We sell kits for small model aircraft, cars, boats and robots, and want our own 9 g micro digital servo to go with them.
It turns a control arm to the angle that the receiver commands.

1. Volume is 300,000 a year. Works cost should stay under 3.50 dollars, with lead and plug but without arms.
2. Travel is 180°. At 6 V it must pull 1.6 kg on a 10 mm arm (0.157 N m) when stalled, and turn at 500° a second unloaded. It must hold 0.05 N m for long spells.
3. It runs on 4.8 to 6 V from the receiver, draws no more than 1 A, and obeys pulses of 500 to 2,500 µs.
4. It drops into frames that we already sell. These have an opening of 23.5 x 12.7 mm, notched at one end for the lead, with 2 mm screws at 28 mm centres, one beyond each end.
5. It may reach 20 mm behind the frame. Over everything but the lead it may be 36 mm along the output axis and 36 mm long.
6. Mass is at most 10 g with the plug; the wires of the lead don't count.
7. It takes the arms that we stock: 25 V-grooves, 0.2 mm deep, on a 5.4 mm shaft, a hub 3 mm deep, and a 2 mm tapping screw. Users push arms on with up to 20 N, which must not harm it.
8. The lead must reach a receiver 170 mm away and fit three 0.64 mm square pins at 2.54 mm pitch.
9. It is used in dry heated rooms and in damp summer air, up to 90% humidity, and must turn freely in both. It need not be waterproof.
10. A blocked arm must not burn it out. An arm turned by hand must stop within 10° of either end of travel.

---

**A ratio between 185 and 247**

The frame leaves room for a body about 12 mm wide, so the motor must be small. I take a bought coreless motor of 8 x 12 mm. At 6 V it stalls at 0.78 A and gives 2.25 mN m/A x (0.78 - 0.03) A = 1.7 mN m.

If four meshes and their plain bearings pass half of that, the stall torque needs 157 / (1.7 x 0.5) = 185:1. With 0.15 A of drag the motor turns at (6 - 0.15 x 7.7) / 0.00225 = 2,150 rad/s, and 500° a second allows up to 247:1. I choose 189:1, near the lower end, because slower gearing would load the teeth more at stall.

**Four stages folded onto two axes**

Three stages would need 5.7:1 each. A last pinion of 10 teeth at module 0.3 would then drive 57 teeth, a wheel of 17 mm, which is wider than the opening. Four stages work: 9:47, 11:47, 12:35 and 10:29.

With each gear on its own axis in a row, motor and output would stand 5.6 + 3 x 5.85 = 23.2 mm apart, more than the whole body. So the first and third gears share a centre pin, and the second spins on the shaft under the output. Motor and output are then 11.45 mm apart. The largest wheel is 9.7 mm over its tips, in a cover 10.1 mm wide inside. The four wheels take 9.6 mm of height.

The motor stands upright beside the position sensor, both under the gears. Lying down it would need a right-angle stage.

**Teeth near their limit**

At stall the last mesh carries 0.157 N m / 4.35 mm = 36 N. On a 4.35 mm face at module 0.3, with a form factor of about 0.46, that is 60 MPa in the output wheel. Acetal bears about 65 MPa, and it also slides well in the cover.

The pinion that drives it has a thin rim round the pin and sees about 90 MPa by estimate. So the third gear is glass-filled nylon, good for 100 MPa when damp, and so is the second. The first gear and motor pinion carry less. The motor pinion is plain nylon, which fills small teeth readily. The first gear is acetal, because its own pinion still sees about 44 MPa by estimate, close to the 45 to 50 that damp nylon bears, and because nylon would swell too much.

Machined metal gears would be stronger, but the cost aim rules them out. All five are moulded, the three compound gears with wheel and pinion in one shot. Three gates round each wheel keep it round, and their scars sit in wells 0.3 mm deep, clear of whatever lies below.

Near 90% humidity plain nylon grows by about 1.5%. With both gears in nylon the first mesh would lose 5.6 x 1.5% = 0.08 mm, and its tips have 0.06 mm of room. Acetal grows by about 0.3%, so wheel and pinion take only 4.7 x 0.3% + 0.9 x 1.5% = 0.03 mm. To make room for that, the first wheel's teeth stand 0.02 mm further in and are 0.03 mm thinner than the centres ask.

**A sensor shaft that also carries gears**

A sensor geared to the output would read the play of its own gears. I put a potentiometer on the output axis and press its flatted 1.4 mm shaft into the output gear, so sensor and arm turn as one. The shaft runs in the gear deck, which takes most of the side load off the potentiometer.

The push of fitting an arm goes down this shaft to the potentiometer's body and on to two pillars of the bottom cover. At 20 N each pillar carries 10 N on about 0.9 mm², or 11 MPa. The output gear stands 0.2 mm clear of the second gear, so the push does not pinch the train.

**Plain bearings**

The output runs in a 5.48 mm bore in the cover's roof. Tooth force and arm pull together put up to about 44 N on it at stall: 44 / (5.4 x 0.85) = 10 MPa. A ball race would cost more and would take the height and the ring of space that the stops need.

The centre pin gets about 26 N at its upper seat, 2.9 mm from the middle of the mesh. That bends it to about 26 x 2.9 / 0.098 = 770 MPa, so it is a hardened pin, 1 x 14 mm.

**Stops above the wheel**

Other gears lie under the output wheel, so its stop lug stands on top and meets two blocks that hang from the roof, 6° beyond each end of travel. The 192° between the stops lies within the potentiometer's 220°. At stall the contact is 39 N on 1.4 x 0.8 mm, or 35 MPa.

**Three shells, all opening along one axis**

Two shells would put the gear deck deep inside one of them. With three, the middle case carries the deck and can be filled from both sides. All are moulded in ABS with walls of about 1 mm and draft of 0.5 to 1°.

The top cover carries the ears, whose underside is the upper seam at 17.5 mm. A 0.5 mm spigot locates it, because it holds one end of each gear axis. Tongues locate the lower seam at 6.7 mm. Four 1.2 x 20 mm tapping screws run from below through the lower two shells and bite into the top cover, which saves nuts and inserts.

Motor and potentiometer press against crush ribs in the middle case. The motor's nose fits a 3.03 mm bore in the deck, so the ribs do not set the first mesh.

**Board and lead**

The board lies in the bottom cover with its parts facing down. It reads the potentiometer, drives the motor through a four-transistor bridge, and cuts the current after 2 s of stall. In that time the motor takes 4.7 W x 2 s = 9.4 J and warms by about 8 K on average; the winding gets hotter.

A sudden reversal at full speed could draw (6 + 4.8) / 7.7 = 1.4 A for a moment, which is over the limit of 1 A. The controller's program therefore shorts the motor until it has almost stopped and only then reverses it, which makes reversals a little slower. The braking current, 4.8 / 7.7 = 0.62 A, runs round in the bridge and does not come from the receiver.

Five thin wires join the board to motor and potentiometer. The lead is a three-core ribbon, 200 mm long. A notch 0.9 mm high squeezes its 1.1 mm cores by 18% and so holds it.

**Assembly and service**

1. Press the potentiometer into the middle case from below.
2. Press the pinion on the motor, then the motor into the case. The pinion, 2.3 mm over its tips, passes through the nose bore.
3. From above, add the centre pin, then the first, second and third gears with grease.
4. Press on the output gear, with an anvil under the sensor shaft.
5. Fit the top cover.
6. Solder the wires, fold them in, and fit the board and bottom cover.
7. Drive the screws and stick on the label.

Four screws open it again. The first three gears come out only after the output gear is pulled off its press fit.

**Check against the brief**

1. Cost: not costed; quotes at 300,000 a year are needed before release. Moulded gears, plain bearings and tapping screws serve it; soldering five wires by hand works against it.
2. Stall torque: 1.7 x 189 x 0.5 = 0.16 N m by calculation, with almost no margin; to be tested, and if it falls short the ratio must rise. Speed: about 650° a second by calculation; to be tested. Travel: met, ±90°. Lasting 0.05 N m: about 0.27 A and 0.55 W of heat; to be tested.
3. Supply: at 4.8 V it turns at (4.8 - 0.15 x 7.7) / 0.00225 / 189 = 8.6 rad/s, or 490° a second; to be tested. Current: 0.78 A at stall is within the limit, and a reversal draws hardly more, because the controller brakes the motor first; to be tested. Pulses: to be tested with the controller's program.
4. Frame: met. The body is 23.0 x 12.1 mm for 23.5 x 12.7 mm, and the holes are 2.3 mm at 28 mm centres.
5. Room: met, with 17.5 of 20 mm behind the frame, 32 of 36 mm along the axis and 32.5 of 36 mm over the ears.
6. Mass: 9 g of 10 g so far. Bought parts are 4.6 g; the mouldings and bare board are estimated at 4.4 g. The board's parts, not in the model yet, solder, grease and inner wires have 1 g left; to be weighed.
7. Arms: met, with 25 grooves on 5.4 mm, 3.2 mm long for the 3 mm hub. The 20 N push: the pillars hold, at 11 MPa where ABS yields at about 40, and buckle only at about 17 N each; the potentiometer's shoulder is to be tested.
8. Lead: met, over 190 mm outside the case for 170 mm, with a plug for the stated pins.
9. Humidity: not shown yet; to be tested. Near 90% the first mesh loses 0.03 mm of its 0.06 mm. The second is the tight one: glass-filled nylon grows by about 0.4%, which takes 4.7 x 0.4% + 1.1 x 0.3% = 0.02 mm. That is nearly all that its flanks leave, but the play of the two bores gives another 0.03 mm. Centres held to 0.02 mm leave about 0.01 mm of that for run-out; if the moulder can't keep to it, the second gear's teeth must be thinner.
10. Blocked arm: to be tested, once the winding's peak and the wait before a retry are worked out. Hand stop: met at 6°; the blocks' strength under a hard swing is to be tested.

Weak spots: there is no slip clutch, so a hard knock can strip teeth that already work at about nine tenths of their strength at stall; the buyer is to be asked whether a spare gear set will do. The pin's upper seat bears about 33 MPa at stall and the stop blocks 35, which is high for ABS: the top cover needs a stronger plastic, such as polycarbonate. Play at the output is about 1.7° by estimate. Without power nothing but friction holds the arm.

design.py (build123d, millimetres) builds the pieces and their assembly, and ends with product, the parts list, where each made piece names the folder of its shop programs. Its other words: bodies: what moves as one, the first standing still; joins: how the copies of a body hold; joints: a tree, each at 0 in the pose drawn; stops: copies that meet at the end of a range; couples: gears, screws, belts and cables; cables: drawn only; order: each copy with the way it comes from, and how far; show: about six seconds of the product at work; yearly: how many are made in a year; spec: the ratings, loads, sizes and flows of such a product; drives: what moves each axis; tools: tool points with their payload.

FILE: design.py
"""9 g micro digital servo: three moulded shells, a four-stage spur train, a coreless motor, a potentiometer and a control board."""
from collections import namedtuple
from math import acos, cos, pi, radians, sin, tan

from build123d import *

# ---- Case, outside
WIDTH = 12.1
LENGTH = 23.0  # passes the 23.5 x 12.7 panel opening of the 9 g class
TOP_LENGTH = 22.9
CORNER_R = 0.7
EDGE_R = 0.25
BOTTOM_EDGE_R = 0.5
FOOT_BLEND = 0.12  # where the ears and the tower meet the gear box
SEAM_LOW = 6.7
SEAM_HIGH = 17.5
SEAM_BREAK = 0.1
DECK = 24.6
TOWER_TOP = 28.8
HEIGHT = 32.0
COVER_DRAFT = 1.0
CASE_DRAFT = 0.5
EAR_SPAN = 32.5
EAR_T = 2.5
EAR_EDGE_R = 0.15
EAR_PITCH = 28.0  # mounting holes of the 9 g class, for 2 mm screws
EAR_HOLE = 2.3
EAR_SLOT = 1.2
TOWER_D = 11.8
LOBE_D, LOBE_Y = 5.7, -0.6
LOBE_BLEND = 0.3
PIP_D, PIP_H = 1.5, 0.15
RECESS_W, RECESS_L, RECESS_DEPTH, RECESS_R = 9.5, 5.9, 0.15, 0.3
LABEL_Y = -7.2
LABEL_W, LABEL_L, LABEL_T, LABEL_R = 9.0, 5.5, 0.1, 0.8
RELIEF_R, RELIEF_H, RELIEF_DRAFT = 1.35, 1.1, 8.0

# ---- Case, inside
WALL = 0.98
END_WALL = 1.1  # of both covers
CASE_WALL = 1.0
FLOOR, ROOF_T = 1.15, 1.0
INSIDE_R, ROOT_R = 0.35, 0.2  # upright corners, and where a wall meets a floor
LEAD_IN = 0.3
SMALL_LEAD_IN = 0.15
SHELL_PLAY, LAP_PLAY = 0.05, 0.1  # a side, at spigot and seats, and at the tongues
CRUSH_D, CRUSH = 0.6, 0.06  # ribs in the seats of motor and potentiometer, and what each gives
CRUSH_PITCH = 2.4  # of two ribs on the flat of the potentiometer
DECK_T = 1.25
CEILING = DECK - DECK_T
ROOF = TOWER_TOP - ROOF_T
TOWER_ROOM_D, LOBE_ROOM_D = TOWER_D - 2 * WALL, 3.9  # round the output's wheel and its pinion
SPIGOT_H = 0.5
SPIGOT_TOP = SEAM_HIGH + SPIGOT_H
GEAR_DECK, GEAR_DECK_T = 16.75, 0.95  # sunk under the upper seam
TRAY_R, SPIGOT_BREAK = 5.05, 6.6  # room round the first wheel, and the gap in the spigot beside it
SEAT_TOP = GEAR_DECK - GEAR_DECK_T
SEAT_H = 2.8  # grip on motor and potentiometer
MOTOR_WELL_D, MOTOR_HOUSING_D = 8.4, 10.3
CORING_WEB, CORING_W, CORING_R = 3.0, 9.6, 0.55  # pockets beside the centre pin
TONGUE_T, TONGUE_H, TONGUE_L = 0.4, 0.45, 15.6
RIB_T, RIB_REACH, RIB_Y, RIB_GAP = 0.9, 0.8, (-6.3, 3.2), 0.1  # under the board
LEG_X, LEG_Y, LEG_T, LEG_L = 4.4, 1.6, 1.1, 2.0  # over the board
PEG_D, PEG_H = 0.9, 0.7  # pilots of the board, on the legs
PILLAR_X, PILLAR_T, PILLAR_L = 3.7, 1.2, 1.85  # under the potentiometer: the middle of the inner end, and the section
NOTCH_W, NOTCH_H = 3.5, 0.9  # squeezes the lead by 18%

# ---- Case screws
SCREW_D, SCREW_L, SCREW_HEAD_D, SCREW_HEAD_H = 1.2, 20.0, 2.2, 0.9
SCREW_PITCH = 0.45
SCREW_X, SCREW_Y = 8.9, 19.8  # centres
CASE_HOLE, COVER_HOLE = 1.5, 1.4  # at the lower seam
PILOT_D, PILOT_DEPTH = 0.95, 4.5
POST_R = 1.55

# ---- Gear train: involute, 189:1, greased on teeth, pin, shaft and journal
# Pressure angle; in modules: the pinion's shift, both addenda, and the thickness that the pinion's teeth give to the wheel's
Form = namedtuple("Form", "angle shift pinion_addendum wheel_addendum transfer")
# Room for a mesh to swell in damp air, in modules: the wheel's teeth stand further in and are thinner
Allowance = namedtuple("Allowance", "shift thinning")
Stage = namedtuple("Stage", "module pinion wheel centres form allowance", defaults=[Allowance(0, 0)])
CENTRES, MOTOR_CENTRES = 5.85, 5.6  # held to 0.02
STAGES = [  # contact ratios 1.27, 1.43, 1.37 and 1.30, and over 1.1 with the play taken up
    Stage(0.2, 9, 47, MOTOR_CENTRES, Form(25, 0.35, 0.9, 1.1, 0), Allowance(0.1, 0.15)),
    Stage(0.2, 11, 47, CENTRES, Form(22.5, 0.7, 0.9, 1.25, -0.1)),
    Stage(0.25, 12, 35, CENTRES, Form(25, 0.35, 0.95, 1.05, 0)),
    Stage(0.3, 10, 29, CENTRES, Form(25, 0.25, 0.8, 1.1, 0.1)),
]
TIP_CLEARANCE, ROOT_ROUND, THINNING = 0.2, 0.3, 0.05  # in modules
# Bores and seats come off ground core pins that are sized at the tool's trial, to +0.02/-0
BORE_PLAY = 0.03  # of the gears on pin and shaft, and of that shaft and the motor's nose in the deck
PIN_PLAY = 0.02  # of the centre pin in its two seats
KEY_PRESS, PINION_PRESS = 0.05, 0.03  # of the output gear and the pinion on their flatted shafts
UNIT_PLAY = 0.02  # of the shafts in motor and potentiometer
END_PLAY, SEAT_PLAY = 0.1, 0.05  # over the stack on the pin, and under each gear
HUB_GAP = 0.2  # under the output gear, which never bears on the second
OUTPUT_Y = 5.4
PIN_Y = OUTPUT_Y - CENTRES
MOTOR_Y = PIN_Y - MOTOR_CENTRES
THRUST_D, THRUST_H = 3.0, 0.25  # pad under the first gear, which keeps its gate scars off the deck
CRADLE_D, CRADLE_ANGLE = 3.6, 230.0  # bearing of the output's shaft and seat of the second gear, open toward the first
FACES = [0.9, 1.3, 1.8, 4.35]  # of the wheels
WHEEL_GAPS = [0.4, 0.5, 0.35]  # between wheels that overlap: 0.18 or more is left at the end of their float
LEVELS = [GEAR_DECK + THRUST_H + SEAT_PLAY + sum(FACES[:i] + WHEEL_GAPS[:i]) for i in range(4)]
WHEEL_TOP = LEVELS[3] + FACES[3]
CRADLE_TOP = LEVELS[1] - SEAT_PLAY
PIN_BOSS = WHEEL_TOP + 2 * END_PLAY
GEAR_TOPS = [LEVELS[2] - SEAT_PLAY, LEVELS[3] - HUB_GAP, PIN_BOSS - END_PLAY]
HUB_D, RIM_D, WEB_T = 4.2, 6.4, 1.1  # coring of the thicker wheels
GATE_RING, GATE_WELL_D, GATE_WELL_DEPTH = 4.2, 1.0, 0.3  # three wells give the gate scars 0.5 or more of room under each wheel at the end of its float
PIN_D, PIN_L, PIN_FLOAT = 1.0, 14.0, 0.1
PIN_TOP = ROOF + END_PLAY
PIN_Z = PIN_TOP - PIN_L
PINION_L = 1.4
PINION_Z = LEVELS[0] - (PINION_L - FACES[0]) / 2
KEEPER_D, KEEPER_Y = 1.8, MOTOR_Y - 0.4  # post over the motor pinion
KEEPER_GAP = 0.55  # clears the gate scar on the pinion's upper face
GATE_PAD_D, GATE_PAD_Y = 1.6, -9.0  # on the gear deck, as high as the cradle

# ---- Output
SPLINE_D, SPLINE_TEETH, SPLINE_DEPTH, SPLINE_GROOVE = 5.4, 25, 0.2, 0.4
SPLINE_EDGE = 0.35
ARM_PILOT_D = 1.7  # for the arm's 2 mm tapping screw
ARM_PILOT_DEPTH = 4.5
JOURNAL_PLAY = 0.08  # a greased plain bearing in the cover, at about 100 rpm
COLLAR_D, COLLAR_PLAY = 6.4, 0.15
OUTPUT_HUB_D, OUTPUT_RIM_D, OUTPUT_WEB_T = 3.4, 5.6, 1.3
OUTPUT_GATE_RING = 6.8
TRAVEL = 90.0  # to each side
OVERTRAVEL = 6.0  # to the stops
LUG_R, LUG_ANGLE = 4.7, 48.0
STOP_ANGLE = 26.0
STALL_TORQUE, SPEED = 0.157, 500  # N m and degrees a second at 6 V, at the least

# ---- Motor
MOTOR_D, MOTOR_L = 8.0, 12.0  # with its end cap
MOTOR_NOSE_D, MOTOR_NOSE_H = 3.0, 0.8
MOTOR_CAP_D, MOTOR_CAP_H = 7.0, 0.8
MOTOR_SHAFT_D, MOTOR_KEY = 0.8, 0.65
MOTOR_TAG_PITCH, MOTOR_TAG_REACH = 2.6, 4.3  # out of the side of the cap
TAG_W, TAG_T = 0.7, 0.2  # solder tags of motor and potentiometer

# ---- Potentiometer
POT_D, POT_FLAT, POT_H = 9.0, 3.9, 3.2  # the flat is measured from the axis
POT_BACK = SEAT_TOP - POT_H
POT_SHAFT_D, POT_KEY = 1.4, 1.15
SOCKET_DEPTH, POT_KEY_L = 4.2, 3.0  # the shaft stands on the socket's floor, and is round at its mouth
WIPER_D, WIPER_T = 6.5, 0.7  # the disc on the shaft that carries the wiper
SHOULDER_D, SHOULDER_H = 2.6, 1.0  # its hub, which is the output's thrust bearing
POT_TAG_Y, POT_TAG_L = -3.0, 1.2

# ---- Board: it lies with its front down, so its x runs against the case's
BOARD_W, BOARD_L, BOARD_T, BOARD_R = 9.5, 16.4, 0.8, 1.4
BOARD_BACK = SEAT_TOP - MOTOR_L
BOARD_SLOTS = [(LEG_X, LEG_Y, PEG_D + 0.2), (PILLAR_X, OUTPUT_Y, PILLAR_T + 0.4)]  # in both edges: the middle of the round end, and the width
WIRE_HOLE = 0.6
LEAD_PAD_Y, LEAD_PAD_PITCH = 6.8, 1.6
WIRE_PAD_Y, WIRE_PITCH, MOTOR_PADS_X, POT_PADS_X = 3.1, 1.3, -2.45, 1.8
WIRE_D, WIRE_BEND, WIRE_LOOP = 0.6, 1.8, 7.0  # 30 AWG, and the height at which the motor's wires turn over

# ---- Lead and plug
CORE_D = 1.1
LEAD_Z = SEAM_LOW + NOTCH_H / 2
LEAD_RUN = [(0, 10.2, LEAD_Z, 0), (0, 11.6, LEAD_Z, 0), (-0.8, 14.2, 6.7, 28), (-3.4, 17.4, 5.4, 62), (-7.1, 23.2, 5.3, 74), (-11.8, 26.9, 5.4, 82)]  # x, y, z, twist
HANK_AT, HANK_ANGLE, HANK_R, HANK_STEP = (-15.0, 30.6), -26.0, 5.2, 0.6
HANK_L, HANK_HALF_TURNS = 8.5, 5
LEAD_TAIL = [(-8.6, 35.1, 1.65, 90), (-6.9, 31.5, 1.65, 92), (-4.3, 28.1, 1.55, 115), (-1.3, 24.5, 1.4, 140)]
PLUG_XY, PLUG_ANGLE = (2.6, 20.8), -130.0
PLUG_W, PLUG_H, PLUG_L, PLUG_PITCH, PLUG_KEY = 7.9, 2.6, 14.0, 2.54, 0.6  # JR receiver plug
CONTACT_W, CONTACT_L, CONTACT_BORE, PLUG_MOUTH = 1.5, 11.0, 0.64, 1.0  # for 0.64 square header pins
LATCH_W, LATCH_L, LATCH_Y = 1.3, 3.0, 7.5

ON_BASE = (Align.CENTER, Align.CENTER, Align.MIN)
HANGING = (Align.CENTER, Align.CENTER, Align.MAX)
UP, DOWN = [0, 0, 1], [0, 0, -1]


def level(z):
    return Plane.XY.offset(z)


def downward(z):
    return Plane((0, 0, z), x_dir=(1, 0, 0), z_dir=(0, 0, -1))


def polar(r, angle):
    return r * cos(angle), r * sin(angle)


def rims(part, z, r):
    """The round edges of radius r at height z."""
    return [e for e in part.edges().filter_by(GeomType.CIRCLE) if abs(e.arc_center.Z - z) < 1e-4 and abs(e.radius - r) < 0.01]


def drafted(outline, start, end, angle, end_r=0):
    """A prism on each face of the outline, from height start to height end, narrowing by the draft angle on the way."""
    plane = level(start) if end > start else downward(start)
    prisms = []
    for face in outline.faces():
        with BuildPart() as prism:
            extrude(level(start) * face, amount=abs(end - start), dir=plane.z_dir)
            draft([f for f in prism.faces() if abs(f.normal_at().Z) < 0.5], plane, angle)
            if end_r:
                fillet(prism.edges().group_by(Axis.Z)[-1 if end > start else 0], end_r)
        prisms.append(prism.part)
    return prisms


def corner_posts(radius):
    """Four posts round the case screws, each running out into its corner."""
    with BuildSketch() as posts:
        with GridLocations(SCREW_X + 2 * radius, SCREW_Y + 2 * radius, 2, 2):
            RectangleRounded(4 * radius, 4 * radius, radius)
    return posts.sketch


def room(width, length, post_r):
    """The inside of a shell, between its walls and its screw posts."""
    posts = corner_posts(post_r)
    with BuildSketch() as inside:
        Rectangle(width, length)
        add(posts, mode=Mode.SUBTRACT)
        fillet([v for v in inside.vertices() if abs(v.X) > width / 2 - 1e-4 or abs(v.Y) > length / 2 - 1e-4], INSIDE_R)
    return inside.sketch


def gear_room(play):
    """The inside of the top cover: square at the motor end, and round behind the output."""
    half = WIDTH / 2 - WALL - play
    square = room(2 * half, TOP_LENGTH - 2 * (END_WALL + play), POST_R + play)
    with BuildSketch() as inside:
        add(square)
        with Locations(Location((0, OUTPUT_Y), -90)):
            Rectangle(LENGTH, WIDTH, align=(Align.MAX, Align.CENTER), mode=Mode.SUBTRACT)
            Circle(half)
    return inside.sketch


def tongues(play):
    """The laps of the lower seam, one along each side."""
    with BuildSketch() as laps:
        with GridLocations(WIDTH - 2 * CASE_WALL + TONGUE_T, 0, 2, 1):
            Rectangle(TONGUE_T + 2 * play, TONGUE_L + 2 * play)
    return laps.sketch


def sector(inner, outer, start, end):
    """Part of a ring, between two angles from +x."""
    a, b = radians(start), radians(end)
    with BuildSketch() as ring:
        with BuildLine():
            ThreePointArc(polar(outer, a), polar(outer, (a + b) / 2), polar(outer, b))
            Line(polar(outer, b), polar(inner, b))
            ThreePointArc(polar(inner, b), polar(inner, (a + b) / 2), polar(inner, a))
            Line(polar(inner, a), polar(outer, a))
        make_face()
    return ring.sketch


def teeth(module, count, angle, shift, addendum, dedendum, thinning):
    """An involute spur gear with fully rounded roots; its first tooth points along +x."""
    alpha = radians(angle)
    pitch = module * count / 2
    base, tip, root = pitch * cos(alpha), pitch + module * (shift + addendum), pitch + module * (shift - dedendum)
    foot = root + ROOT_ROUND * module

    def half_tooth(r):
        roll = acos(min(base / r, 1))
        return (pi / 2 + 2 * shift * tan(alpha) - thinning) / count + tan(alpha) - alpha - tan(roll) + roll

    radii = [foot + (tip - foot) * k / 5 for k in range(6)]
    step = 2 * pi / count
    rising = [polar(r, -half_tooth(r)) for r in radii]
    falling = [polar(r, half_tooth(r)) for r in reversed(radii)]
    with BuildLine() as tooth:
        Spline(rising)
        ThreePointArc(rising[-1], (tip, 0), falling[0])
        Spline(falling)
        ThreePointArc(falling[-1], polar(root, step / 2), polar(foot, step - half_tooth(foot)))
    return Face(Wire([edge.rotate(Axis.Z, 360 * k / count) for k in range(count) for edge in tooth.edges()]))


def pinion_teeth(stage):
    form = stage.form
    return teeth(stage.module, stage.pinion, form.angle, form.shift, form.pinion_addendum, form.wheel_addendum + TIP_CLEARANCE, THINNING + form.transfer)


def wheel_teeth(stage):
    """The wheel's shift makes up the centre distance, less its allowance."""
    form, allowance = stage.form, stage.allowance
    shift = stage.centres / stage.module - (stage.pinion + stage.wheel) / 2 - form.shift - allowance.shift
    thinning = THINNING + allowance.thinning - form.transfer
    return teeth(stage.module, stage.wheel, form.angle, shift, form.wheel_addendum, form.pinion_addendum + TIP_CLEARANCE, thinning)


def keyed(d, across, less=0):
    """The section of a shaft with one flat, made smaller by less."""
    with BuildSketch() as key:
        Circle((d - less) / 2)
        with Locations((across - (d + less) / 2, 0)):
            Rectangle(d, d, align=(Align.MIN, Align.CENTER), mode=Mode.SUBTRACT)
    return key.sketch


def pot_outline(play):
    """The potentiometer's body, made larger by play all round. Its one flat lets it in one way only."""
    with BuildSketch() as outline:
        Circle(POT_D / 2 + play)
        with Locations((0, -POT_FLAT - play)):
            Rectangle(POT_D, POT_D, align=(Align.CENTER, Align.MAX), mode=Mode.SUBTRACT)
    return outline.sketch


def gate_wells(ring):
    """Three shallow wells in the underside of a gear."""
    with BuildPart() as wells:
        with PolarLocations(ring / 2, 3):
            Cylinder(GATE_WELL_D / 2, GATE_WELL_DEPTH, align=ON_BASE)
    return wells.part


def crush_rib():
    """A round rib with a tapered foot; the origin is its upper end."""
    with BuildPart() as rib:
        Cylinder(CRUSH_D / 2, SEAT_H - LEAD_IN, align=HANGING)
        chamfer(rib.edges().group_by(Axis.Z)[0], CRUSH_D / 4, 2 * LEAD_IN, reference=rib.faces().sort_by(Axis.Z)[0])
    return rib.part


def make_top_cover():
    inside = gear_room(0)
    stop_from = TRAVEL + OVERTRAVEL + LUG_ANGLE / 2
    stop_inner, stop_outer = COLLAR_D / 2 + END_PLAY, (TOWER_D - WALL) / 2
    stops = [sector(stop_inner, stop_outer, a, a + STOP_ANGLE) for a in (90 + stop_from, 90 - stop_from - STOP_ANGLE)]
    bore_r = (SPLINE_D + JOURNAL_PLAY) / 2
    with BuildPart() as cover:
        # Ears and gear box
        with BuildSketch(level(SEAM_HIGH)):
            RectangleRounded(WIDTH, EAR_SPAN, CORNER_R)
        extrude(amount=EAR_T, taper=COVER_DRAFT)
        fillet(cover.edges().group_by(Axis.Z)[-1], EAR_EDGE_R)
        with BuildSketch(level(SEAM_HIGH)):
            RectangleRounded(WIDTH, TOP_LENGTH, CORNER_R)
        extrude(amount=DECK - SEAM_HIGH, taper=COVER_DRAFT)
        fillet(cover.edges().group_by(Axis.Z)[-1], EDGE_R)
        with BuildSketch(Plane.YZ.shift_origin((0, 0, SEAM_HIGH + EAR_T))) as roots:
            lean = tan(radians(COVER_DRAFT))
            root = TOP_LENGTH / 2 - EAR_T * lean
            end = [(root + WALL, -WALL), (root + WALL, 0), (root, 0), (root - WALL * lean, WALL)]
            Polygon(*end, *((-y, z) for y, z in reversed(end)), align=None)
            fillet([v for v in roots.vertices() if abs(abs(v.X) - root) < 1e-4], FOOT_BLEND)
        extrude(amount=WIDTH / 2 - CORNER_R, both=True)
        # Tower and lobe
        with BuildSketch(mode=Mode.PRIVATE) as tower:
            with Locations(Location((0, OUTPUT_Y), -90)):
                Circle(TOWER_D / 2)
            with Locations(Location((0, LOBE_Y), 90)):
                Circle(LOBE_D / 2)
            fillet(tower.vertices(), LOBE_BLEND)
        add(drafted(tower.sketch, DECK - 2 * EDGE_R, TOWER_TOP, COVER_DRAFT))
        fillet(cover.edges().group_by(Axis.Z)[-1], EDGE_R)
        fillet([e for e in cover.edges() if (e.center() - (0, LOBE_Y - LOBE_D / 2, DECK)).length < WALL], FOOT_BLEND)
        with BuildSketch(Plane.YZ):
            with BuildLine():
                ThreePointArc((LOBE_Y, TOWER_TOP + PIP_H), (LOBE_Y + PIP_D / 4, TOWER_TOP + 0.75 * PIP_H), (LOBE_Y + PIP_D / 2, TOWER_TOP))
                Polyline((LOBE_Y + PIP_D / 2, TOWER_TOP), (LOBE_Y, TOWER_TOP), (LOBE_Y, TOWER_TOP + PIP_H))
            make_face()
        revolve(axis=Axis((0, LOBE_Y, 0), (0, 0, 1)))
        # Label recess
        with BuildSketch(level(DECK - RECESS_DEPTH)):
            with Locations((0, LABEL_Y)):
                RectangleRounded(RECESS_W, RECESS_L, RECESS_R)
        extrude(amount=RECESS_DEPTH, mode=Mode.SUBTRACT)
        # Mounting holes, slotted to the tips
        with BuildSketch(level(SEAM_HIGH)):
            with GridLocations(0, EAR_PITCH, 1, 2):
                Circle(EAR_HOLE / 2)
            with GridLocations(0, EAR_SPAN, 1, 2):
                Rectangle(EAR_SLOT, EAR_SPAN - EAR_PITCH)
        extrude(amount=EAR_T, mode=Mode.SUBTRACT)
        # Room for the gears
        add(drafted(inside, SEAM_HIGH, CEILING, COVER_DRAFT, ROOT_R), mode=Mode.SUBTRACT)
        for y, d, top, end_r in ((OUTPUT_Y, TOWER_ROOM_D, ROOF, ROOT_R), (PIN_Y, LOBE_ROOM_D, PIN_BOSS, 0)):
            with BuildSketch(mode=Mode.PRIVATE) as bore:
                with Locations((0, y)):
                    Circle(d / 2)
            add(drafted(bore.sketch, CEILING - 2 * ROOT_R, top, CASE_DRAFT, end_r), mode=Mode.SUBTRACT)
        # Seat of the centre pin and the two end stops
        with Locations((0, PIN_Y, PIN_BOSS)):
            Cylinder(LOBE_ROOM_D / 2 + SMALL_LEAD_IN, ROOF - PIN_BOSS, align=ON_BASE)
            Cylinder((PIN_D + PIN_PLAY) / 2, PIN_TOP + PIN_FLOAT - PIN_BOSS, align=ON_BASE, mode=Mode.SUBTRACT)
        chamfer(rims(cover, PIN_BOSS, (PIN_D + PIN_PLAY) / 2), SMALL_LEAD_IN)
        for stop in stops:
            extrude(Pos(0, OUTPUT_Y, PIN_BOSS) * stop, amount=ROOF - PIN_BOSS, dir=(0, 0, 1))
        # A post keeps the motor pinion from creeping off its shaft
        with BuildSketch(downward(CEILING)):
            with Locations((0, -KEEPER_Y)):
                Circle(KEEPER_D / 2)
        extrude(amount=CEILING - PINION_Z - PINION_L - KEEPER_GAP, taper=3 * COVER_DRAFT)
        # Output bearing
        with Locations((0, OUTPUT_Y, ROOF)):
            Cylinder(bore_r, ROOF_T, align=ON_BASE, mode=Mode.SUBTRACT)
        chamfer(rims(cover, ROOF, bore_r), SMALL_LEAD_IN)
        # Pilots of the case screws
        with Locations((0, 0, SEAM_HIGH)), GridLocations(SCREW_X, SCREW_Y, 2, 2):
            Cylinder(PILOT_D / 2, PILOT_DEPTH, align=ON_BASE, mode=Mode.SUBTRACT)
        chamfer(rims(cover, SEAM_HIGH, PILOT_D / 2), SMALL_LEAD_IN)
    return cover.part


def make_middle_case():
    spigot, within_spigot = gear_room(SHELL_PLAY), gear_room(SHELL_PLAY + WALL)
    inside = room(WIDTH - 2 * CASE_WALL, LENGTH - 2 * CASE_WALL, POST_R)
    pot_seat, laps, rib = pot_outline(2 * SHELL_PLAY), tongues(0), crush_rib()
    cradle = Pos(0, OUTPUT_Y) * sector(POT_SHAFT_D / 3, CRADLE_D / 2, 90 - CRADLE_ANGLE / 2, 90 + CRADLE_ANGLE / 2)
    seat_z, seat_r, rib_out = SEAT_TOP - SEAT_H, MOTOR_D / 2 + SHELL_PLAY, CRUSH_D / 2 - CRUSH
    nose_r, bearing_r = (MOTOR_NOSE_D + BORE_PLAY) / 2, (POT_SHAFT_D + BORE_PLAY) / 2
    with BuildPart() as case:
        with BuildSketch(level(SEAM_LOW)):
            RectangleRounded(WIDTH, LENGTH, CORNER_R)
        extrude(amount=SEAM_HIGH - SEAM_LOW, taper=CASE_DRAFT)
        chamfer(case.edges().group_by(Axis.Z)[0], SEAM_BREAK)
        # Spigot of the top cover, round the sunken gear deck
        add(drafted(spigot, SEAM_HIGH, SPIGOT_TOP, COVER_DRAFT))
        chamfer(case.edges().group_by(Axis.Z)[-1], SMALL_LEAD_IN)
        with Locations((0, PIN_Y, SEAM_HIGH)):
            Box(WIDTH, SPIGOT_BREAK, SPIGOT_H, align=ON_BASE, mode=Mode.SUBTRACT)
        with BuildSketch(mode=Mode.PRIVATE) as tray:
            add(within_spigot)
            with Locations((0, PIN_Y)):
                Circle(TRAY_R)
            fillet([v for v in tray.vertices() if abs(v.Y - PIN_Y) < SPIGOT_BREAK / 2], INSIDE_R)
        add(drafted(tray.sketch, SPIGOT_TOP, GEAR_DECK, COVER_DRAFT, ROOT_R), mode=Mode.SUBTRACT)
        with Locations((0, PIN_Y, GEAR_DECK)):
            Cylinder(THRUST_D / 2, THRUST_H, align=ON_BASE)
        with BuildSketch(level(GEAR_DECK)):
            with Locations((0, GATE_PAD_Y)):
                Circle(GATE_PAD_D / 2)
        extrude(amount=CRADLE_TOP - GEAR_DECK, taper=3 * COVER_DRAFT)
        add(drafted(cradle, GEAR_DECK, CRADLE_TOP, 2 * COVER_DRAFT))
        # Wiring bay
        with BuildSketch(mode=Mode.PRIVATE) as bay:
            add(inside)
            with Locations((0, MOTOR_Y)):
                Circle(MOTOR_HOUSING_D / 2, mode=Mode.SUBTRACT)
                Rectangle(WIDTH, LENGTH, align=(Align.CENTER, Align.MAX), mode=Mode.SUBTRACT)
            fillet(bay.vertices().group_by(Axis.Y)[0], CORING_R)
            with Locations((0, LEG_Y)), GridLocations(2 * LEG_X + LEG_T, 0, 2, 1):
                RectangleRounded(2 * LEG_T, LEG_L, INSIDE_R, mode=Mode.SUBTRACT)
        add(drafted(bay.sketch, SEAM_LOW, seat_z, COVER_DRAFT), mode=Mode.SUBTRACT)
        # Coring on both sides of the centre pin
        with BuildSketch(mode=Mode.PRIVATE) as coring:
            with Locations((0, MOTOR_Y)):
                Rectangle(CORING_W, LEG_Y - LEG_L / 2 - ROOT_R - MOTOR_Y, align=(Align.CENTER, Align.MIN))
                Rectangle(CORING_WEB, LENGTH, mode=Mode.SUBTRACT)
                Circle(MOTOR_HOUSING_D / 2 + LEAD_IN, mode=Mode.SUBTRACT)
            fillet(coring.vertices(), CORING_R)
        add(drafted(coring.sketch, seat_z, SEAT_TOP, 2 * COVER_DRAFT, ROOT_R), mode=Mode.SUBTRACT)
        # Motor well, seat and the pilot bore of the motor's nose
        with BuildSketch(Plane.YZ):
            with Locations((MOTOR_Y, 0)):
                well_top = seat_z - LEAD_IN
                Polygon((0, SEAM_LOW), (MOTOR_WELL_D / 2, SEAM_LOW), (MOTOR_WELL_D / 2 - (well_top - SEAM_LOW) * tan(radians(COVER_DRAFT)), well_top),
                        (seat_r + SHELL_PLAY / 2, seat_z), (seat_r, SEAT_TOP), (nose_r + SMALL_LEAD_IN, SEAT_TOP), (nose_r, SEAT_TOP + SMALL_LEAD_IN), (nose_r, GEAR_DECK), (0, GEAR_DECK), align=None)
        revolve(axis=Axis((0, MOTOR_Y, 0), (0, 0, 1)), mode=Mode.SUBTRACT)
        # Keyed seat of the potentiometer, and the bearing that takes the side load off it
        add(drafted(Pos(0, OUTPUT_Y) * pot_seat, seat_z, SEAT_TOP, COVER_DRAFT), mode=Mode.SUBTRACT)
        with Locations((0, OUTPUT_Y, SEAT_TOP)):
            Cylinder(bearing_r, CRADLE_TOP - SEAT_TOP, align=ON_BASE, mode=Mode.SUBTRACT)
        chamfer(rims(case, SEAT_TOP, bearing_r), LEAD_IN)
        # Crush ribs in both seats
        with Locations((0, MOTOR_Y, SEAT_TOP)), PolarLocations(MOTOR_D / 2 + rib_out, 6):
            add(rib)
        with Locations((0, OUTPUT_Y, SEAT_TOP)):
            with Locations((0, -POT_FLAT - rib_out)), GridLocations(CRUSH_PITCH, 0, 2, 1):
                add(rib)
            with PolarLocations(POT_D / 2 + rib_out, 3, angular_range=180, endpoint=True):
                add(rib)
        # Seat of the centre pin
        with Locations((0, PIN_Y, PIN_Z)):
            Cylinder((PIN_D + PIN_PLAY) / 2, PIN_L, align=ON_BASE, mode=Mode.SUBTRACT)
        chamfer(rims(case, GEAR_DECK + THRUST_H, (PIN_D + PIN_PLAY) / 2), SMALL_LEAD_IN)
        # Screw holes, tongues and the notch for the lead
        with BuildSketch(level(SEAM_LOW)):
            with GridLocations(SCREW_X, SCREW_Y, 2, 2):
                Circle(CASE_HOLE / 2)
        extrude(amount=SEAM_HIGH - SEAM_LOW, taper=CASE_DRAFT, mode=Mode.SUBTRACT)
        add(drafted(laps, SEAM_LOW, SEAM_LOW - TONGUE_H, 5))
        with Locations((0, LENGTH / 2, SEAM_LOW)):
            Box(NOTCH_W, 3 * CASE_WALL, NOTCH_H, align=ON_BASE, mode=Mode.SUBTRACT)
        # Two legs, tied to the tongues, carry the board on pointed pegs
        with BuildSketch(mode=Mode.PRIVATE) as legs:
            with Locations((0, LEG_Y)), GridLocations(2 * LEG_X, 0, 2, 1):
                RectangleRounded(LEG_T, LEG_L, INSIDE_R)
        add(drafted(legs.sketch, SEAM_LOW, BOARD_BACK, CASE_DRAFT))
        with Locations((0, LEG_Y, SEAM_LOW)), GridLocations(2 * LEG_X + LEG_T, 0, 2, 1):
            Box(2 * TONGUE_T, LEG_L - INSIDE_R, TONGUE_H, align=HANGING)
        with Locations((0, LEG_Y, BOARD_BACK)), GridLocations(2 * LEG_X, 0, 2, 1):
            Cylinder(PEG_D / 2, PEG_H, align=HANGING)
        chamfer(case.edges().group_by(Axis.Z)[0], ROOT_R)
    return case.part


def make_bottom_cover():
    inside = room(WIDTH - 2 * CASE_WALL, LENGTH - 2 * END_WALL, POST_R)
    reliefs, humps, rebates = corner_posts(RELIEF_R), corner_posts(RELIEF_R + WALL), tongues(LAP_PLAY)
    with BuildPart() as cover:
        with BuildSketch(downward(SEAM_LOW)):
            RectangleRounded(WIDTH, LENGTH, CORNER_R)
        extrude(amount=SEAM_LOW, taper=CASE_DRAFT)
        # Corner reliefs for the screw heads; one radius runs round them and the base
        add(drafted(reliefs, 0, RELIEF_H, RELIEF_DRAFT), mode=Mode.SUBTRACT)
        at_walls = lambda e: abs(e.center().X) > (WIDTH - CORNER_R) / 2 or abs(e.center().Y) > (LENGTH - CORNER_R) / 2
        low = [e for e in cover.edges() if all(v.Z < RELIEF_H + 1e-4 for v in e.vertices())]
        fillet([e for e in low if at_walls(e) or e.center().Z < 1e-4], BOTTOM_EDGE_R)
        # Room for the board, with a hump over each relief
        add(drafted(inside, SEAM_LOW, FLOOR, COVER_DRAFT, ROOT_R), mode=Mode.SUBTRACT)
        with BuildSketch(level(FLOOR)):
            add(humps)
            add(reliefs, mode=Mode.SUBTRACT)
            Rectangle(WIDTH - CASE_WALL, LENGTH - CASE_WALL, mode=Mode.INTERSECT)
        extrude(amount=RELIEF_H + WALL - FLOOR)
        # Ribs that back the board, and through it the motor
        with Locations([(0, y, FLOOR) for y in RIB_Y]), GridLocations(WIDTH - 1.5 * CASE_WALL - RIB_REACH, 0, 2, 1):
            Box(RIB_REACH + CASE_WALL / 2, RIB_T, BOARD_BACK - BOARD_T - RIB_GAP - FLOOR, align=ON_BASE)
        # Two pillars, webbed to the walls, keep the potentiometer in its seat and take the push on the spline
        with BuildSketch(mode=Mode.PRIVATE) as pillars:
            with Locations((0, OUTPUT_Y)), GridLocations(2 * PILLAR_X + PILLAR_L - PILLAR_T, 0, 2, 1):
                SlotOverall(PILLAR_L, PILLAR_T)
        add(drafted(pillars.sketch, FLOOR, POT_BACK, CASE_DRAFT, SEAM_BREAK))
        with BuildSketch(mode=Mode.PRIVATE) as webs:
            with Locations((0, OUTPUT_Y)), GridLocations(WIDTH - 2 * CASE_WALL - PILLAR_T / 2, 0, 2, 1):
                Rectangle(PILLAR_T, RIB_T + END_PLAY)
        add(drafted(webs.sketch, FLOOR, SEAM_LOW - TONGUE_H - LAP_PLAY, CASE_DRAFT))
        # Rebates for the tongues, and screw holes
        extrude(level(SEAM_LOW) * rebates, amount=-TONGUE_H - LAP_PLAY, mode=Mode.SUBTRACT)
        with BuildSketch(downward(SEAM_LOW)):
            with GridLocations(SCREW_X, SCREW_Y, 2, 2):
                Circle(COVER_HOLE / 2)
        extrude(amount=SEAM_LOW - RELIEF_H, taper=CASE_DRAFT, mode=Mode.SUBTRACT)
    return cover.part


def compound_gear(index, shaft_d):
    """The wheel of one stage and the pinion of the next in one piece, standing on its flat side."""
    wheel, pinion = wheel_teeth(STAGES[index]), pinion_teeth(STAGES[index + 1])
    face, height, bore_r = FACES[index], GEAR_TOPS[index] - LEVELS[index], (shaft_d + BORE_PLAY) / 2
    wells = gate_wells(GATE_RING)
    with BuildPart() as gear:
        extrude(wheel, amount=face, dir=(0, 0, 1))
        if face > WEB_T:
            with BuildSketch(level(WEB_T)):
                Circle(RIM_D / 2)
                Circle(HUB_D / 2, mode=Mode.SUBTRACT)
            extrude(amount=face - WEB_T, mode=Mode.SUBTRACT)
            fillet(rims(gear, WEB_T, RIM_D / 2) + rims(gear, WEB_T, HUB_D / 2), SMALL_LEAD_IN)
        extrude(level(face) * pinion, amount=height - face, dir=(0, 0, 1))
        Cylinder(bore_r, height, align=ON_BASE, mode=Mode.SUBTRACT)
        chamfer(rims(gear, 0, bore_r), SMALL_LEAD_IN)
        add(wells, mode=Mode.SUBTRACT)
    return gear.part


def make_first_gear():
    return compound_gear(0, PIN_D)


def make_second_gear():
    return compound_gear(1, POT_SHAFT_D)


def make_third_gear():
    return compound_gear(2, PIN_D)


def make_output_gear():
    wheel, key, wells = wheel_teeth(STAGES[3]), keyed(POT_SHAFT_D, POT_KEY, KEY_PRESS), gate_wells(OUTPUT_GATE_RING)
    socket_r, key_from = (POT_SHAFT_D - KEY_PRESS) / 2, SOCKET_DEPTH - POT_KEY_L + ROOT_R
    lug = sector(SPLINE_D / 2, LUG_R, -LUG_ANGLE / 2, LUG_ANGLE / 2)
    collar_top, spline_from, top = (z - LEVELS[3] for z in (ROOF - COLLAR_PLAY, TOWER_TOP, HEIGHT))
    with BuildPart() as gear:
        # Wheel, thrust collar and stop lug
        extrude(wheel, amount=FACES[3], dir=(0, 0, 1))
        Cylinder(COLLAR_D / 2, collar_top, align=ON_BASE)
        extrude(lug, amount=collar_top, dir=(0, 0, 1))
        # Journal and spline
        Cylinder(SPLINE_D / 2, top, align=ON_BASE)
        fillet(gear.edges().group_by(Axis.Z)[-1], SPLINE_EDGE)
        with BuildSketch(level(spline_from)):
            with PolarLocations(SPLINE_D / 2, SPLINE_TEETH, start_angle=180 / SPLINE_TEETH):
                Polygon((-SPLINE_DEPTH, 0), (SPLINE_DEPTH, -SPLINE_GROOVE), (SPLINE_DEPTH, SPLINE_GROOVE), align=None)
        extrude(amount=top - spline_from, mode=Mode.SUBTRACT)
        with Locations((0, 0, top)):
            Cylinder(ARM_PILOT_D / 2, ARM_PILOT_DEPTH, align=HANGING, mode=Mode.SUBTRACT)
        chamfer(rims(gear, top, ARM_PILOT_D / 2), SEAM_BREAK)
        # Coring and gate wells
        with BuildSketch():
            Circle(OUTPUT_RIM_D / 2)
            Circle(OUTPUT_HUB_D / 2, mode=Mode.SUBTRACT)
        extrude(amount=FACES[3] - OUTPUT_WEB_T, mode=Mode.SUBTRACT)
        fillet([e for d in (OUTPUT_RIM_D, OUTPUT_HUB_D) for e in rims(gear, FACES[3] - OUTPUT_WEB_T, d / 2)], INSIDE_R)
        add(wells, mode=Mode.SUBTRACT)
        # The socket is tight on the round and on the flat, and a ramp turns the shaft's flat into line
        extrude(key, amount=SOCKET_DEPTH, mode=Mode.SUBTRACT)
        Cylinder(socket_r, key_from, align=ON_BASE, mode=Mode.SUBTRACT)
        with Locations((0, 0, key_from)):
            Cone(socket_r, socket_r / 2, LEAD_IN, align=ON_BASE, mode=Mode.SUBTRACT)
        chamfer(rims(gear, 0, socket_r), SMALL_LEAD_IN)
    return gear.part


def make_motor_pinion():
    outline, key = pinion_teeth(STAGES[0]), keyed(MOTOR_SHAFT_D, MOTOR_KEY, PINION_PRESS)
    with BuildPart() as pinion:
        extrude(outline, amount=PINION_L, dir=(0, 0, 1))
        extrude(key, amount=PINION_L, mode=Mode.SUBTRACT)
        Cone(MOTOR_SHAFT_D / 2 + SEAT_PLAY, MOTOR_SHAFT_D / 4, LEAD_IN, align=ON_BASE, mode=Mode.SUBTRACT)
    return pinion.part


def make_motor():
    """Can, nose, end cap and two solder tags; the origin is the middle of the front face."""
    can_l = MOTOR_L - MOTOR_CAP_H
    with BuildPart() as motor:
        Cylinder(MOTOR_D / 2, can_l, align=HANGING)
        fillet(motor.edges().group_by(Axis.Z)[-1], LEAD_IN)
        Cylinder(MOTOR_NOSE_D / 2, MOTOR_NOSE_H, align=ON_BASE)
        chamfer(motor.edges().group_by(Axis.Z)[-1], SMALL_LEAD_IN)
        with Locations((0, 0, -can_l)):
            Cylinder(MOTOR_CAP_D / 2, MOTOR_CAP_H, align=HANGING)
        with Locations((0, 0, -can_l - MOTOR_CAP_H / 2)), GridLocations(MOTOR_TAG_PITCH, 0, 2, 1):
            Box(TAG_W, MOTOR_TAG_REACH, TAG_T, align=(Align.CENTER, Align.MIN, Align.CENTER))
        with Locations((0, 0, -can_l)):
            Cylinder((MOTOR_SHAFT_D + UNIT_PLAY) / 2, can_l + MOTOR_NOSE_H, align=ON_BASE, mode=Mode.SUBTRACT)
    return motor.part


def make_motor_rotor():
    key, key_from = keyed(MOTOR_SHAFT_D, MOTOR_KEY), PINION_Z - SEAT_TOP
    with BuildPart() as rotor:
        with Locations((0, 0, key_from)):
            Cylinder(MOTOR_SHAFT_D / 2, key_from + MOTOR_L - MOTOR_CAP_H - UNIT_PLAY, align=HANGING)
        extrude(level(key_from) * key, amount=PINION_L)
        chamfer(rotor.edges().group_by(Axis.Z)[-1], SEAT_PLAY)
    return rotor.part


def make_potentiometer():
    """Body and three solder tags; the origin is the middle of the front face."""
    outline = pot_outline(0)
    with BuildPart() as pot:
        extrude(outline, amount=-POT_H)
        chamfer(pot.edges().group_by(Axis.Z)[-1], LEAD_IN)
        with Locations((0, POT_TAG_Y, -POT_H)), GridLocations(WIRE_PITCH, 0, 3, 1):
            Box(TAG_W, TAG_T, POT_TAG_L, align=HANGING)
        Cylinder((POT_SHAFT_D + UNIT_PLAY) / 2, POT_H, align=HANGING, mode=Mode.SUBTRACT)
        with Locations((0, 0, -POT_H / 2)):
            Cylinder(WIPER_D / 2 + END_PLAY, SHOULDER_H + UNIT_PLAY, mode=Mode.SUBTRACT)
    return pot.part


def make_potentiometer_shaft():
    """It runs in the deck, the second gear spins on it, and the output gear is pressed on its flatted end."""
    key, key_from = keyed(POT_SHAFT_D, POT_KEY), LEVELS[3] + SOCKET_DEPTH - POT_KEY_L - SEAT_TOP
    with BuildPart() as shaft:
        with Locations((0, 0, -POT_H)):
            Cylinder(POT_SHAFT_D / 2, POT_H + key_from, align=ON_BASE)
        with Locations((0, 0, -POT_H / 2)):
            Cylinder(WIPER_D / 2, WIPER_T)
            Cylinder(SHOULDER_D / 2, SHOULDER_H)
        extrude(level(key_from) * key, amount=POT_KEY_L)
        chamfer(shaft.edges().group_by(Axis.Z)[-1], SMALL_LEAD_IN)
    return shaft.part


def make_centre_pin():
    with BuildPart() as pin:
        Cylinder(PIN_D / 2, PIN_L, align=ON_BASE)
        chamfer(pin.edges().filter_by(GeomType.CIRCLE), PIN_D / 10)
    return pin.part


def make_board():
    with BuildPart() as board:
        with BuildSketch():
            RectangleRounded(BOARD_W, BOARD_L, BOARD_R)
            for x, y, width in BOARD_SLOTS:
                with Locations((0, y)), GridLocations(2 * x + BOARD_W, 0, 2, 1):
                    SlotCenterToCenter(BOARD_W, width, mode=Mode.SUBTRACT)
            with Locations((0, LEAD_PAD_Y)), GridLocations(LEAD_PAD_PITCH, 0, 3, 1):
                Circle(WIRE_HOLE / 2, mode=Mode.SUBTRACT)
            for x, count in ((MOTOR_PADS_X, 2), (POT_PADS_X, 3)):
                with Locations((x, WIRE_PAD_Y)), GridLocations(WIRE_PITCH, 0, count, 1):
                    Circle(WIRE_HOLE / 2, mode=Mode.SUBTRACT)
        extrude(amount=BOARD_T)
    return board.part


def make_case_screw():
    with BuildPart() as screw:
        Cylinder(SCREW_HEAD_D / 2, SCREW_HEAD_H, align=ON_BASE)
        fillet(screw.edges().group_by(Axis.Z)[-1], 2 * SCREW_HEAD_H / 3)
        Cylinder(SCREW_D / 2, SCREW_L, align=HANGING)
        chamfer(screw.edges().group_by(Axis.Z)[0], 0.4 * SCREW_D, 0.8 * SCREW_D, reference=screw.faces().sort_by(Axis.Z)[0])
        with BuildSketch(level(SCREW_HEAD_H)):  # cross recess
            Rectangle(SCREW_D, SCREW_D / 4)
            Rectangle(SCREW_D / 4, SCREW_D)
        extrude(amount=-2 * SCREW_HEAD_H / 3, mode=Mode.SUBTRACT)
    return screw.part


def make_label():
    with BuildPart() as label:
        with BuildSketch():
            RectangleRounded(LABEL_W, LABEL_L, LABEL_R)
        extrude(amount=LABEL_T)
    return label.part


def make_plug():
    """It lies along +y from its wire end, with two edges bevelled as a key."""
    with BuildPart() as plug:
        Box(PLUG_W, PLUG_L, PLUG_H, align=(Align.CENTER, Align.MIN, Align.CENTER))
        chamfer(plug.edges().filter_by(Axis.Y).group_by(Axis.Z)[-1], PLUG_KEY / 2)
        with GridLocations(PLUG_PITCH, 0, 3, 1):
            Box(CONTACT_W, PLUG_L - WALL, CONTACT_W, align=(Align.CENTER, Align.MIN, Align.CENTER), mode=Mode.SUBTRACT)
            Box(PLUG_MOUTH, PLUG_L, PLUG_MOUTH, align=(Align.CENTER, Align.MIN, Align.CENTER), mode=Mode.SUBTRACT)
            with Locations((0, LATCH_Y, 0)):
                Box(LATCH_W, LATCH_L, PLUG_H, align=ON_BASE, mode=Mode.SUBTRACT)
    return plug.part


def make_plug_contact():
    with BuildPart() as contact:
        Box(CONTACT_W, CONTACT_L, CONTACT_W, align=(Align.CENTER, Align.MAX, Align.CENTER))
        Box(CONTACT_BORE, CONTACT_L / 2, CONTACT_BORE, align=(Align.CENTER, Align.MAX, Align.CENTER), mode=Mode.SUBTRACT)
    return contact.part


def meshed(angle, count, other_count, toward):
    """The angle at which a gear meshes with one that stands at angle; toward is the direction from that one to it."""
    return toward + 180 - (180 - (toward - angle) * count) / other_count


# At mid travel the stop lug points to the lead
OUTPUT_ANGLE = 90
THIRD_ANGLE = meshed(OUTPUT_ANGLE, STAGES[3].wheel, STAGES[3].pinion, -90)
SECOND_ANGLE = meshed(THIRD_ANGLE, STAGES[2].wheel, STAGES[2].pinion, 90)
FIRST_ANGLE = meshed(SECOND_ANGLE, STAGES[1].wheel, STAGES[1].pinion, -90)
PINION_ANGLE = meshed(FIRST_ANGLE, STAGES[0].wheel, STAGES[0].pinion, -90)
HANK = Location((*HANK_AT, 0), HANK_ANGLE)
PLUG_AT = Location((*PLUG_XY, PLUG_H / 2), PLUG_ANGLE)


def lead_stations():
    """The middle of the ribbon and its twist: out of the notch, over the hank, round it on edge, and flat into the plug."""
    on_edge = 1.5 * CORE_D
    hank = [(-0.2 * HANK_L, -0.7 * HANK_R, 4.6, 90)]
    for half in range(HANK_HALF_TURNS):
        for k in range(5):
            u, v = polar(HANK_R + HANK_STEP * (half + k / 4), radians(-90 - 180 * half - 45 * k))
            hank.append((u - HANK_L * (half % 2 == 0), v, on_edge + (0.7 * (2 - k) if half == 0 and k < 2 else 0), 90))
    hank.append((0, hank[-1][1], on_edge, 90))
    return LEAD_RUN + [(*(HANK * Pos(u, v, z)).position, twist) for u, v, z, twist in hank] + LEAD_TAIL + [(*PLUG_AT.position, 180)]

def lead_core(side):
    """One core of the lead, from its hole in the board to its contact; side is 1, 0 or -1 from left to right."""
    stations = lead_stations()
    middle = [Vector(s[:3]) for s in stations]

    def way(line, k):
        before, after = line[k] - line[max(k - 1, 0)], line[min(k + 1, len(line) - 1)] - line[k]
        return (before * after.length ** 2 + after * before.length ** 2 if before.length and after.length else before + after).normalized()

    core = []
    for k, (point, station) in enumerate(zip(middle, stations)):
        left, twist = Vector(0, 0, 1).cross(way(middle, k)).normalized(), radians(station[3])
        core.append(point + (left * cos(twist) + Vector(0, 0, sin(twist))) * side * CORE_D)
    core[-1] = (PLUG_AT * Pos(side * PLUG_PITCH, 0, 0)).position
    contact = (PLUG_AT * Pos(side * PLUG_PITCH, PLUG_L - WALL - CONTACT_L, 0)).position
    into_plug = (contact - core[-1]).normalized()
    ways = [Vector(0, 1, 0)] * 2 + [way(core, k) for k in range(2, len(core) - 1)] + [into_plug] * 2
    return [["case", [-side * LEAD_PAD_PITCH, LEAD_PAD_Y, BOARD_BACK], [0, 0, 1]], *(["case", list(p), list(w)] for p, w in zip(core + [contact], ways))]


def motor_wire(side):
    """From a tag of the motor up into the bay, over, and down into its hole in the board; side is 1 or -1."""
    tag = Vector(side * MOTOR_TAG_PITCH / 2, MOTOR_Y + MOTOR_TAG_REACH, BOARD_BACK + MOTOR_CAP_H / 2)
    hole = Vector(side * WIRE_PITCH / 2 - MOTOR_PADS_X, WIRE_PAD_Y, BOARD_BACK)
    rising, falling = Vector(tag.X, tag.Y + WIRE_BEND, WIRE_LOOP), Vector(hole.X, hole.Y, WIRE_LOOP)
    over = falling - rising
    stations = [(tag, (0, 1, 0)), (tag + (0, WIRE_BEND, WIRE_BEND), UP), (rising, UP),
                (rising + over / 2 + (0, 0, over.length / 2), over.normalized()), (falling, DOWN), (hole, DOWN)]
    return [["case", list(point), list(way)] for point, way in stations]


def sensor_wire(side):
    """From a tag of the potentiometer in an S down into its hole in the board; side is 1, 0 or -1."""
    tag = Vector(side * WIRE_PITCH, OUTPUT_Y + POT_TAG_Y, POT_BACK - POT_TAG_L)
    hole = Vector(side * WIRE_PITCH - POT_PADS_X, WIRE_PAD_Y, BOARD_BACK)
    bend, turn_y, back = (tag.Z - hole.Z) / 4, hole.Y + WIRE_BEND, Vector(-1, -2, 0).normalized()
    stations = [(tag, DOWN), (tag + (0, bend, -bend), (0, 1, 0)), ((tag.X, turn_y, tag.Z - bend), (0, 1, 0)),
                ((tag.X - POT_PADS_X / 12, turn_y + bend, tag.Z - 2 * bend), Vector(-1, 0, -6).normalized()),
                (hole - back * bend + (0, 0, bend), back), (hole, DOWN)]
    return [["case", list(point), list(way)] for point, way in stations]


if __name__ == "__main__":
    screw, contact = make_case_screw(), make_plug_contact()
    assembly = Compound(children=[
        Location((0, 0, 0)) * make_middle_case(),  # Middle case-1
        Location((0, 0, 0)) * make_top_cover(),  # Top cover-1
        Location((0, 0, 0)) * make_bottom_cover(),  # Bottom cover-1
        Location((0, OUTPUT_Y, LEVELS[3]), OUTPUT_ANGLE) * make_output_gear(),  # Output gear-1
        Location((0, PIN_Y, LEVELS[2]), THIRD_ANGLE) * make_third_gear(),  # Third gear-1
        Location((0, OUTPUT_Y, LEVELS[1]), SECOND_ANGLE) * make_second_gear(),  # Second gear-1
        Location((0, PIN_Y, LEVELS[0]), FIRST_ANGLE) * make_first_gear(),  # First gear-1
        Location((0, MOTOR_Y, PINION_Z), PINION_ANGLE) * make_motor_pinion(),  # Motor pinion-1
        Location((0, PIN_Y, PIN_Z)) * make_centre_pin(),  # Centre pin-1
        Location((0, MOTOR_Y, SEAT_TOP)) * make_motor(),  # Motor-1
        Location((0, MOTOR_Y, SEAT_TOP), PINION_ANGLE) * make_motor_rotor(),  # Motor rotor-1
        Location((0, OUTPUT_Y, SEAT_TOP)) * make_potentiometer(),  # Potentiometer-1
        Location((0, OUTPUT_Y, SEAT_TOP), OUTPUT_ANGLE) * make_potentiometer_shaft(),  # Potentiometer shaft-1
        Location((0, 0, BOARD_BACK), (0, 180, 0)) * make_board(),  # Control board-1
        *[place * Location((0, 0, RELIEF_H), (180, 0, 0)) * screw for place in GridLocations(SCREW_X, SCREW_Y, 2, 2)],  # Case screw
        Location((0, LABEL_Y, DECK - RECESS_DEPTH)) * make_label(),  # Label-1
        PLUG_AT * make_plug(),  # Plug-1
        *[PLUG_AT * Pos(side * PLUG_PITCH, PLUG_L - WALL, 0) * contact for side in (-1, 0, 1)],  # Plug contact
    ])

MOTOR = "coreless DC motor 8 x 12, 6 V 0.78 A and 1.7 mNm at stall, 24500 rpm at 30 mA, flatted shaft, marked plus tag"
POT = "servo potentiometer 5k linear, 220 degrees, flatted shaft of stainless 420, solder tags"
PLUG = "JR servo plug on a 200 mm lead, 3 pins at 2.54 mm, DC supply 6 V 3 A and signal"
SCREWS = [f"Case screw-{k}" for k in range(1, 5)]
CONTACTS = [f"Plug contact-{k}" for k in range(1, 4)]

product = {
    "name": "9 g micro digital servo",
    "yearly": 300000,
    "pieces": {
        "Top cover": {"folder": "top_cover", "material": "ABS", "finish": "black plastic"},
        "Middle case": {"folder": "middle_case", "material": "ABS", "finish": "black plastic"},
        "Bottom cover": {"folder": "bottom_cover", "material": "ABS", "finish": "black plastic"},
        "Output gear": {"folder": "output_gear", "material": "acetal (POM)", "finish": "white plastic"},
        "Third gear": {"folder": "third_gear", "material": "PA6-GF30", "finish": "white plastic"},
        "Second gear": {"folder": "second_gear", "material": "PA6-GF30", "finish": "white plastic"},
        "First gear": {"folder": "first_gear", "material": "acetal (POM)", "finish": "white plastic"},
        "Motor pinion": {"folder": "motor_pinion", "material": "PA6", "finish": "white plastic"},
        "Control board": {"folder": "control_board", "material": "FR4", "finish": "green plastic"},
        "Label": {"folder": "label", "material": "PET", "finish": "#d8232a plastic"},
        "Centre pin": {"bought": f"hardened and ground steel pin {PIN_D:g} x {PIN_L:g}", "finish": "steel", "material": "steel", "grams": 0.09},
        "Case screw": {"bought": f"tapping screw for plastics {SCREW_D:g}x{SCREW_L:g}, low pan head, cross recess", "finish": "nickel", "material": "steel", "grams": 0.17,
                       "threads": [{"male": True, "d": SCREW_D, "pitch": -SCREW_PITCH, "from": [0, 0, 0], "to": [0, 0, -SCREW_L]}]},
        "Motor": {"bought": MOTOR, "finish": "nickel", "material": "steel", "grams": 2.7},
        "Motor rotor": {"bought": MOTOR, "finish": "steel", "material": "steel", "grams": 0.06},
        "Potentiometer": {"bought": POT, "finish": "#7fc860 plastic", "material": "PBT", "grams": 0.3},
        "Potentiometer shaft": {"bought": POT, "finish": "steel", "material": "stainless steel 420", "grams": 0.3},
        "Plug": {"bought": PLUG, "finish": "black plastic", "material": "PBT", "grams": 0.25},
        "Plug contact": {"bought": PLUG, "finish": "brass", "material": "phosphor bronze", "grams": 0.06},
    },
    "bodies": {
        "case": ["Middle case-1"],
        "output": ["Output gear-1", "Potentiometer shaft-1"],
        "third gear": ["Third gear-1"],
        "second gear": ["Second gear-1"],
        "first gear": ["First gear-1"],
        "rotor": ["Motor rotor-1", "Motor pinion-1"],
    },
    "joins": [
        ["Motor-1", "Middle case-1", "press"],  # crush ribs grip both units; the board and the pillars keep them in
        ["Potentiometer-1", "Middle case-1", "press"],
        ["Motor pinion-1", "Motor rotor-1", "press"],  # the flat drives it and the cover's post keeps it on
        ["Output gear-1", "Potentiometer shaft-1", "press"],  # with an anvil under the shaft's tail, so that the wiper feels nothing
        ["Label-1", "Top cover-1", "glue"],  # self-adhesive
    ],
    "joints": [
        {"name": "output", "type": "hinge", "on": "case", "moves": "output", "at": [0, OUTPUT_Y, TOWER_TOP], "axis": UP, "range": [-TRAVEL, TRAVEL]},
        {"name": "third gear", "type": "hinge", "on": "case", "moves": "third gear", "at": [0, PIN_Y, LEVELS[2]], "axis": UP},
        {"name": "second gear", "type": "hinge", "on": "case", "moves": "second gear", "at": [0, OUTPUT_Y, LEVELS[1]], "axis": UP},
        {"name": "first gear", "type": "hinge", "on": "case", "moves": "first gear", "at": [0, PIN_Y, LEVELS[0]], "axis": UP},
        {"name": "rotor", "type": "hinge", "on": "case", "moves": "rotor", "at": [0, MOTOR_Y, SEAT_TOP], "axis": UP},
    ],
    "stops": [{"joint": "output", "at": way * (TRAVEL + OVERTRAVEL), "between": ["Output gear-1", "Top cover-1"]} for way in (-1, 1)],
    "couples": [
        {"follows": "third gear", "drive": "output", "ratio": -STAGES[3].wheel / STAGES[3].pinion, "between": ["Third gear-1", "Output gear-1"]},
        {"follows": "second gear", "drive": "third gear", "ratio": -STAGES[2].wheel / STAGES[2].pinion, "between": ["Second gear-1", "Third gear-1"]},
        {"follows": "first gear", "drive": "second gear", "ratio": -STAGES[1].wheel / STAGES[1].pinion, "between": ["First gear-1", "Second gear-1"]},
        {"follows": "rotor", "drive": "first gear", "ratio": -STAGES[0].wheel / STAGES[0].pinion, "between": ["Motor pinion-1", "First gear-1"]},
    ],
    # Motor: 2.25 mN m/A x (0.78 - 0.03) A = 1.7 mN m. Four meshes and five plain bearings pass half of it:
    # 1.7 mN m x 189 x 50% = 0.16 N m at stall, and a third of that for good.
    # With the train's drag, 0.15 A, it runs (6 V - 0.15 A x 7.7 ohm) / 2.25 mV s / 189 = 650 degrees a second.
    "drives": [{"joint": "output", "by": ["Motor-1", "Motor rotor-1"], "rated": 0.05, "peak": STALL_TORQUE, "speed": SPEED, "brake": False}],
    "tools": [{"on": "Output gear-1", "at": [0, OUTPUT_Y, HEIGHT], "payload_kg": 1.6}],
    # Rails:  VM, 4.8 to 6 V from the receiver, 0.78 A at stall: red and brown cores (28 AWG, 3 A plug) to J1.
    #         +3V3 from regulator U2, 10 mA: controller U1 and the potentiometer.
    # Motor:  bridge Q1 to Q4 (1.5 A, 20 V) with level shifters Q5, Q6, from M1 by a red and a blue wire, the red to the plus tag. U1 shuts it off after 2 s of stall.
    #         Before a reversal U1 shorts the motor through the bridge until it has almost stopped.
    # Sensor: potentiometer, from RV1 by three wires, its wiper to the converter of U1.
    # Signal: orange core to J1, through the divider R1, R2 to U1. There is no brake, fan or stop button.
    "cables": [
        *({"d": CORE_D, "finish": colour, "through": lead_core(side)} for side, colour in ((1, "#6a3a32 plastic"), (0, "#d81e28 plastic"), (-1, "#f08c1e plastic"))),
        *({"d": WIRE_D, "finish": colour, "through": motor_wire(side)} for side, colour in ((-1, "red plastic"), (1, "blue plastic"))),
        *({"d": WIRE_D, "finish": colour, "through": sensor_wire(side)} for side, colour in ((-1, "red plastic"), (0, "white plastic"), (1, "black plastic"))),
    ],
    "order": [
        {"put": ["Middle case-1"]},
        {"put": ["Potentiometer-1", "Potentiometer shaft-1"], "from": DOWN, "travel": 25},
        {"group": "drive", "steps": [
            {"put": ["Motor-1", "Motor rotor-1"]},
            {"put": ["Motor pinion-1"], "from": UP, "travel": 5},
        ]},
        {"put": ["@drive"], "from": DOWN, "travel": 18},
        {"put": ["Centre pin-1"], "from": UP, "travel": 16},
        {"put": ["First gear-1"], "from": UP, "travel": 14},
        {"put": ["Second gear-1"], "from": UP, "travel": 14},
        {"put": ["Third gear-1"], "from": UP, "travel": 12},
        {"put": ["Output gear-1"], "from": UP, "travel": 10},
        {"put": ["Top cover-1"], "from": UP, "travel": 18},
        {"put": ["Control board-1"], "from": DOWN, "travel": 5},  # its five wires are soldered while it stands off, and fold into the bay
        {"put": ["Plug-1", *CONTACTS], "from": UP, "travel": 4},  # it comes with the board, on the lead soldered to it
        {"put": ["Bottom cover-1"], "from": DOWN, "travel": 14},
        {"put": SCREWS, "from": DOWN, "travel": 24},
        {"put": ["Label-1"], "from": UP, "travel": 10},
    ],
    "show": [
        {"move": {"output": TRAVEL}, "seconds": 1.2},
        {"move": {"output": -TRAVEL}, "seconds": 2},
        {"move": {"output": TRAVEL / 2}, "seconds": 1.4},
        {"move": {"output": -TRAVEL / 2}, "seconds": 0.8},
        {"move": {"output": 0}, "seconds": 0.6},
    ],
    # The mass counts the plug, but not the cores of the lead
    "spec": {"grams": 9, "size": [None, None, HEIGHT], "volts": 6, "watts": 4.7, "mates": [["Top cover-1", f"holes {EAR_PITCH:g}"]],
             "loads": [{"joint": "output", "newton_metres": STALL_TORQUE}]},
}
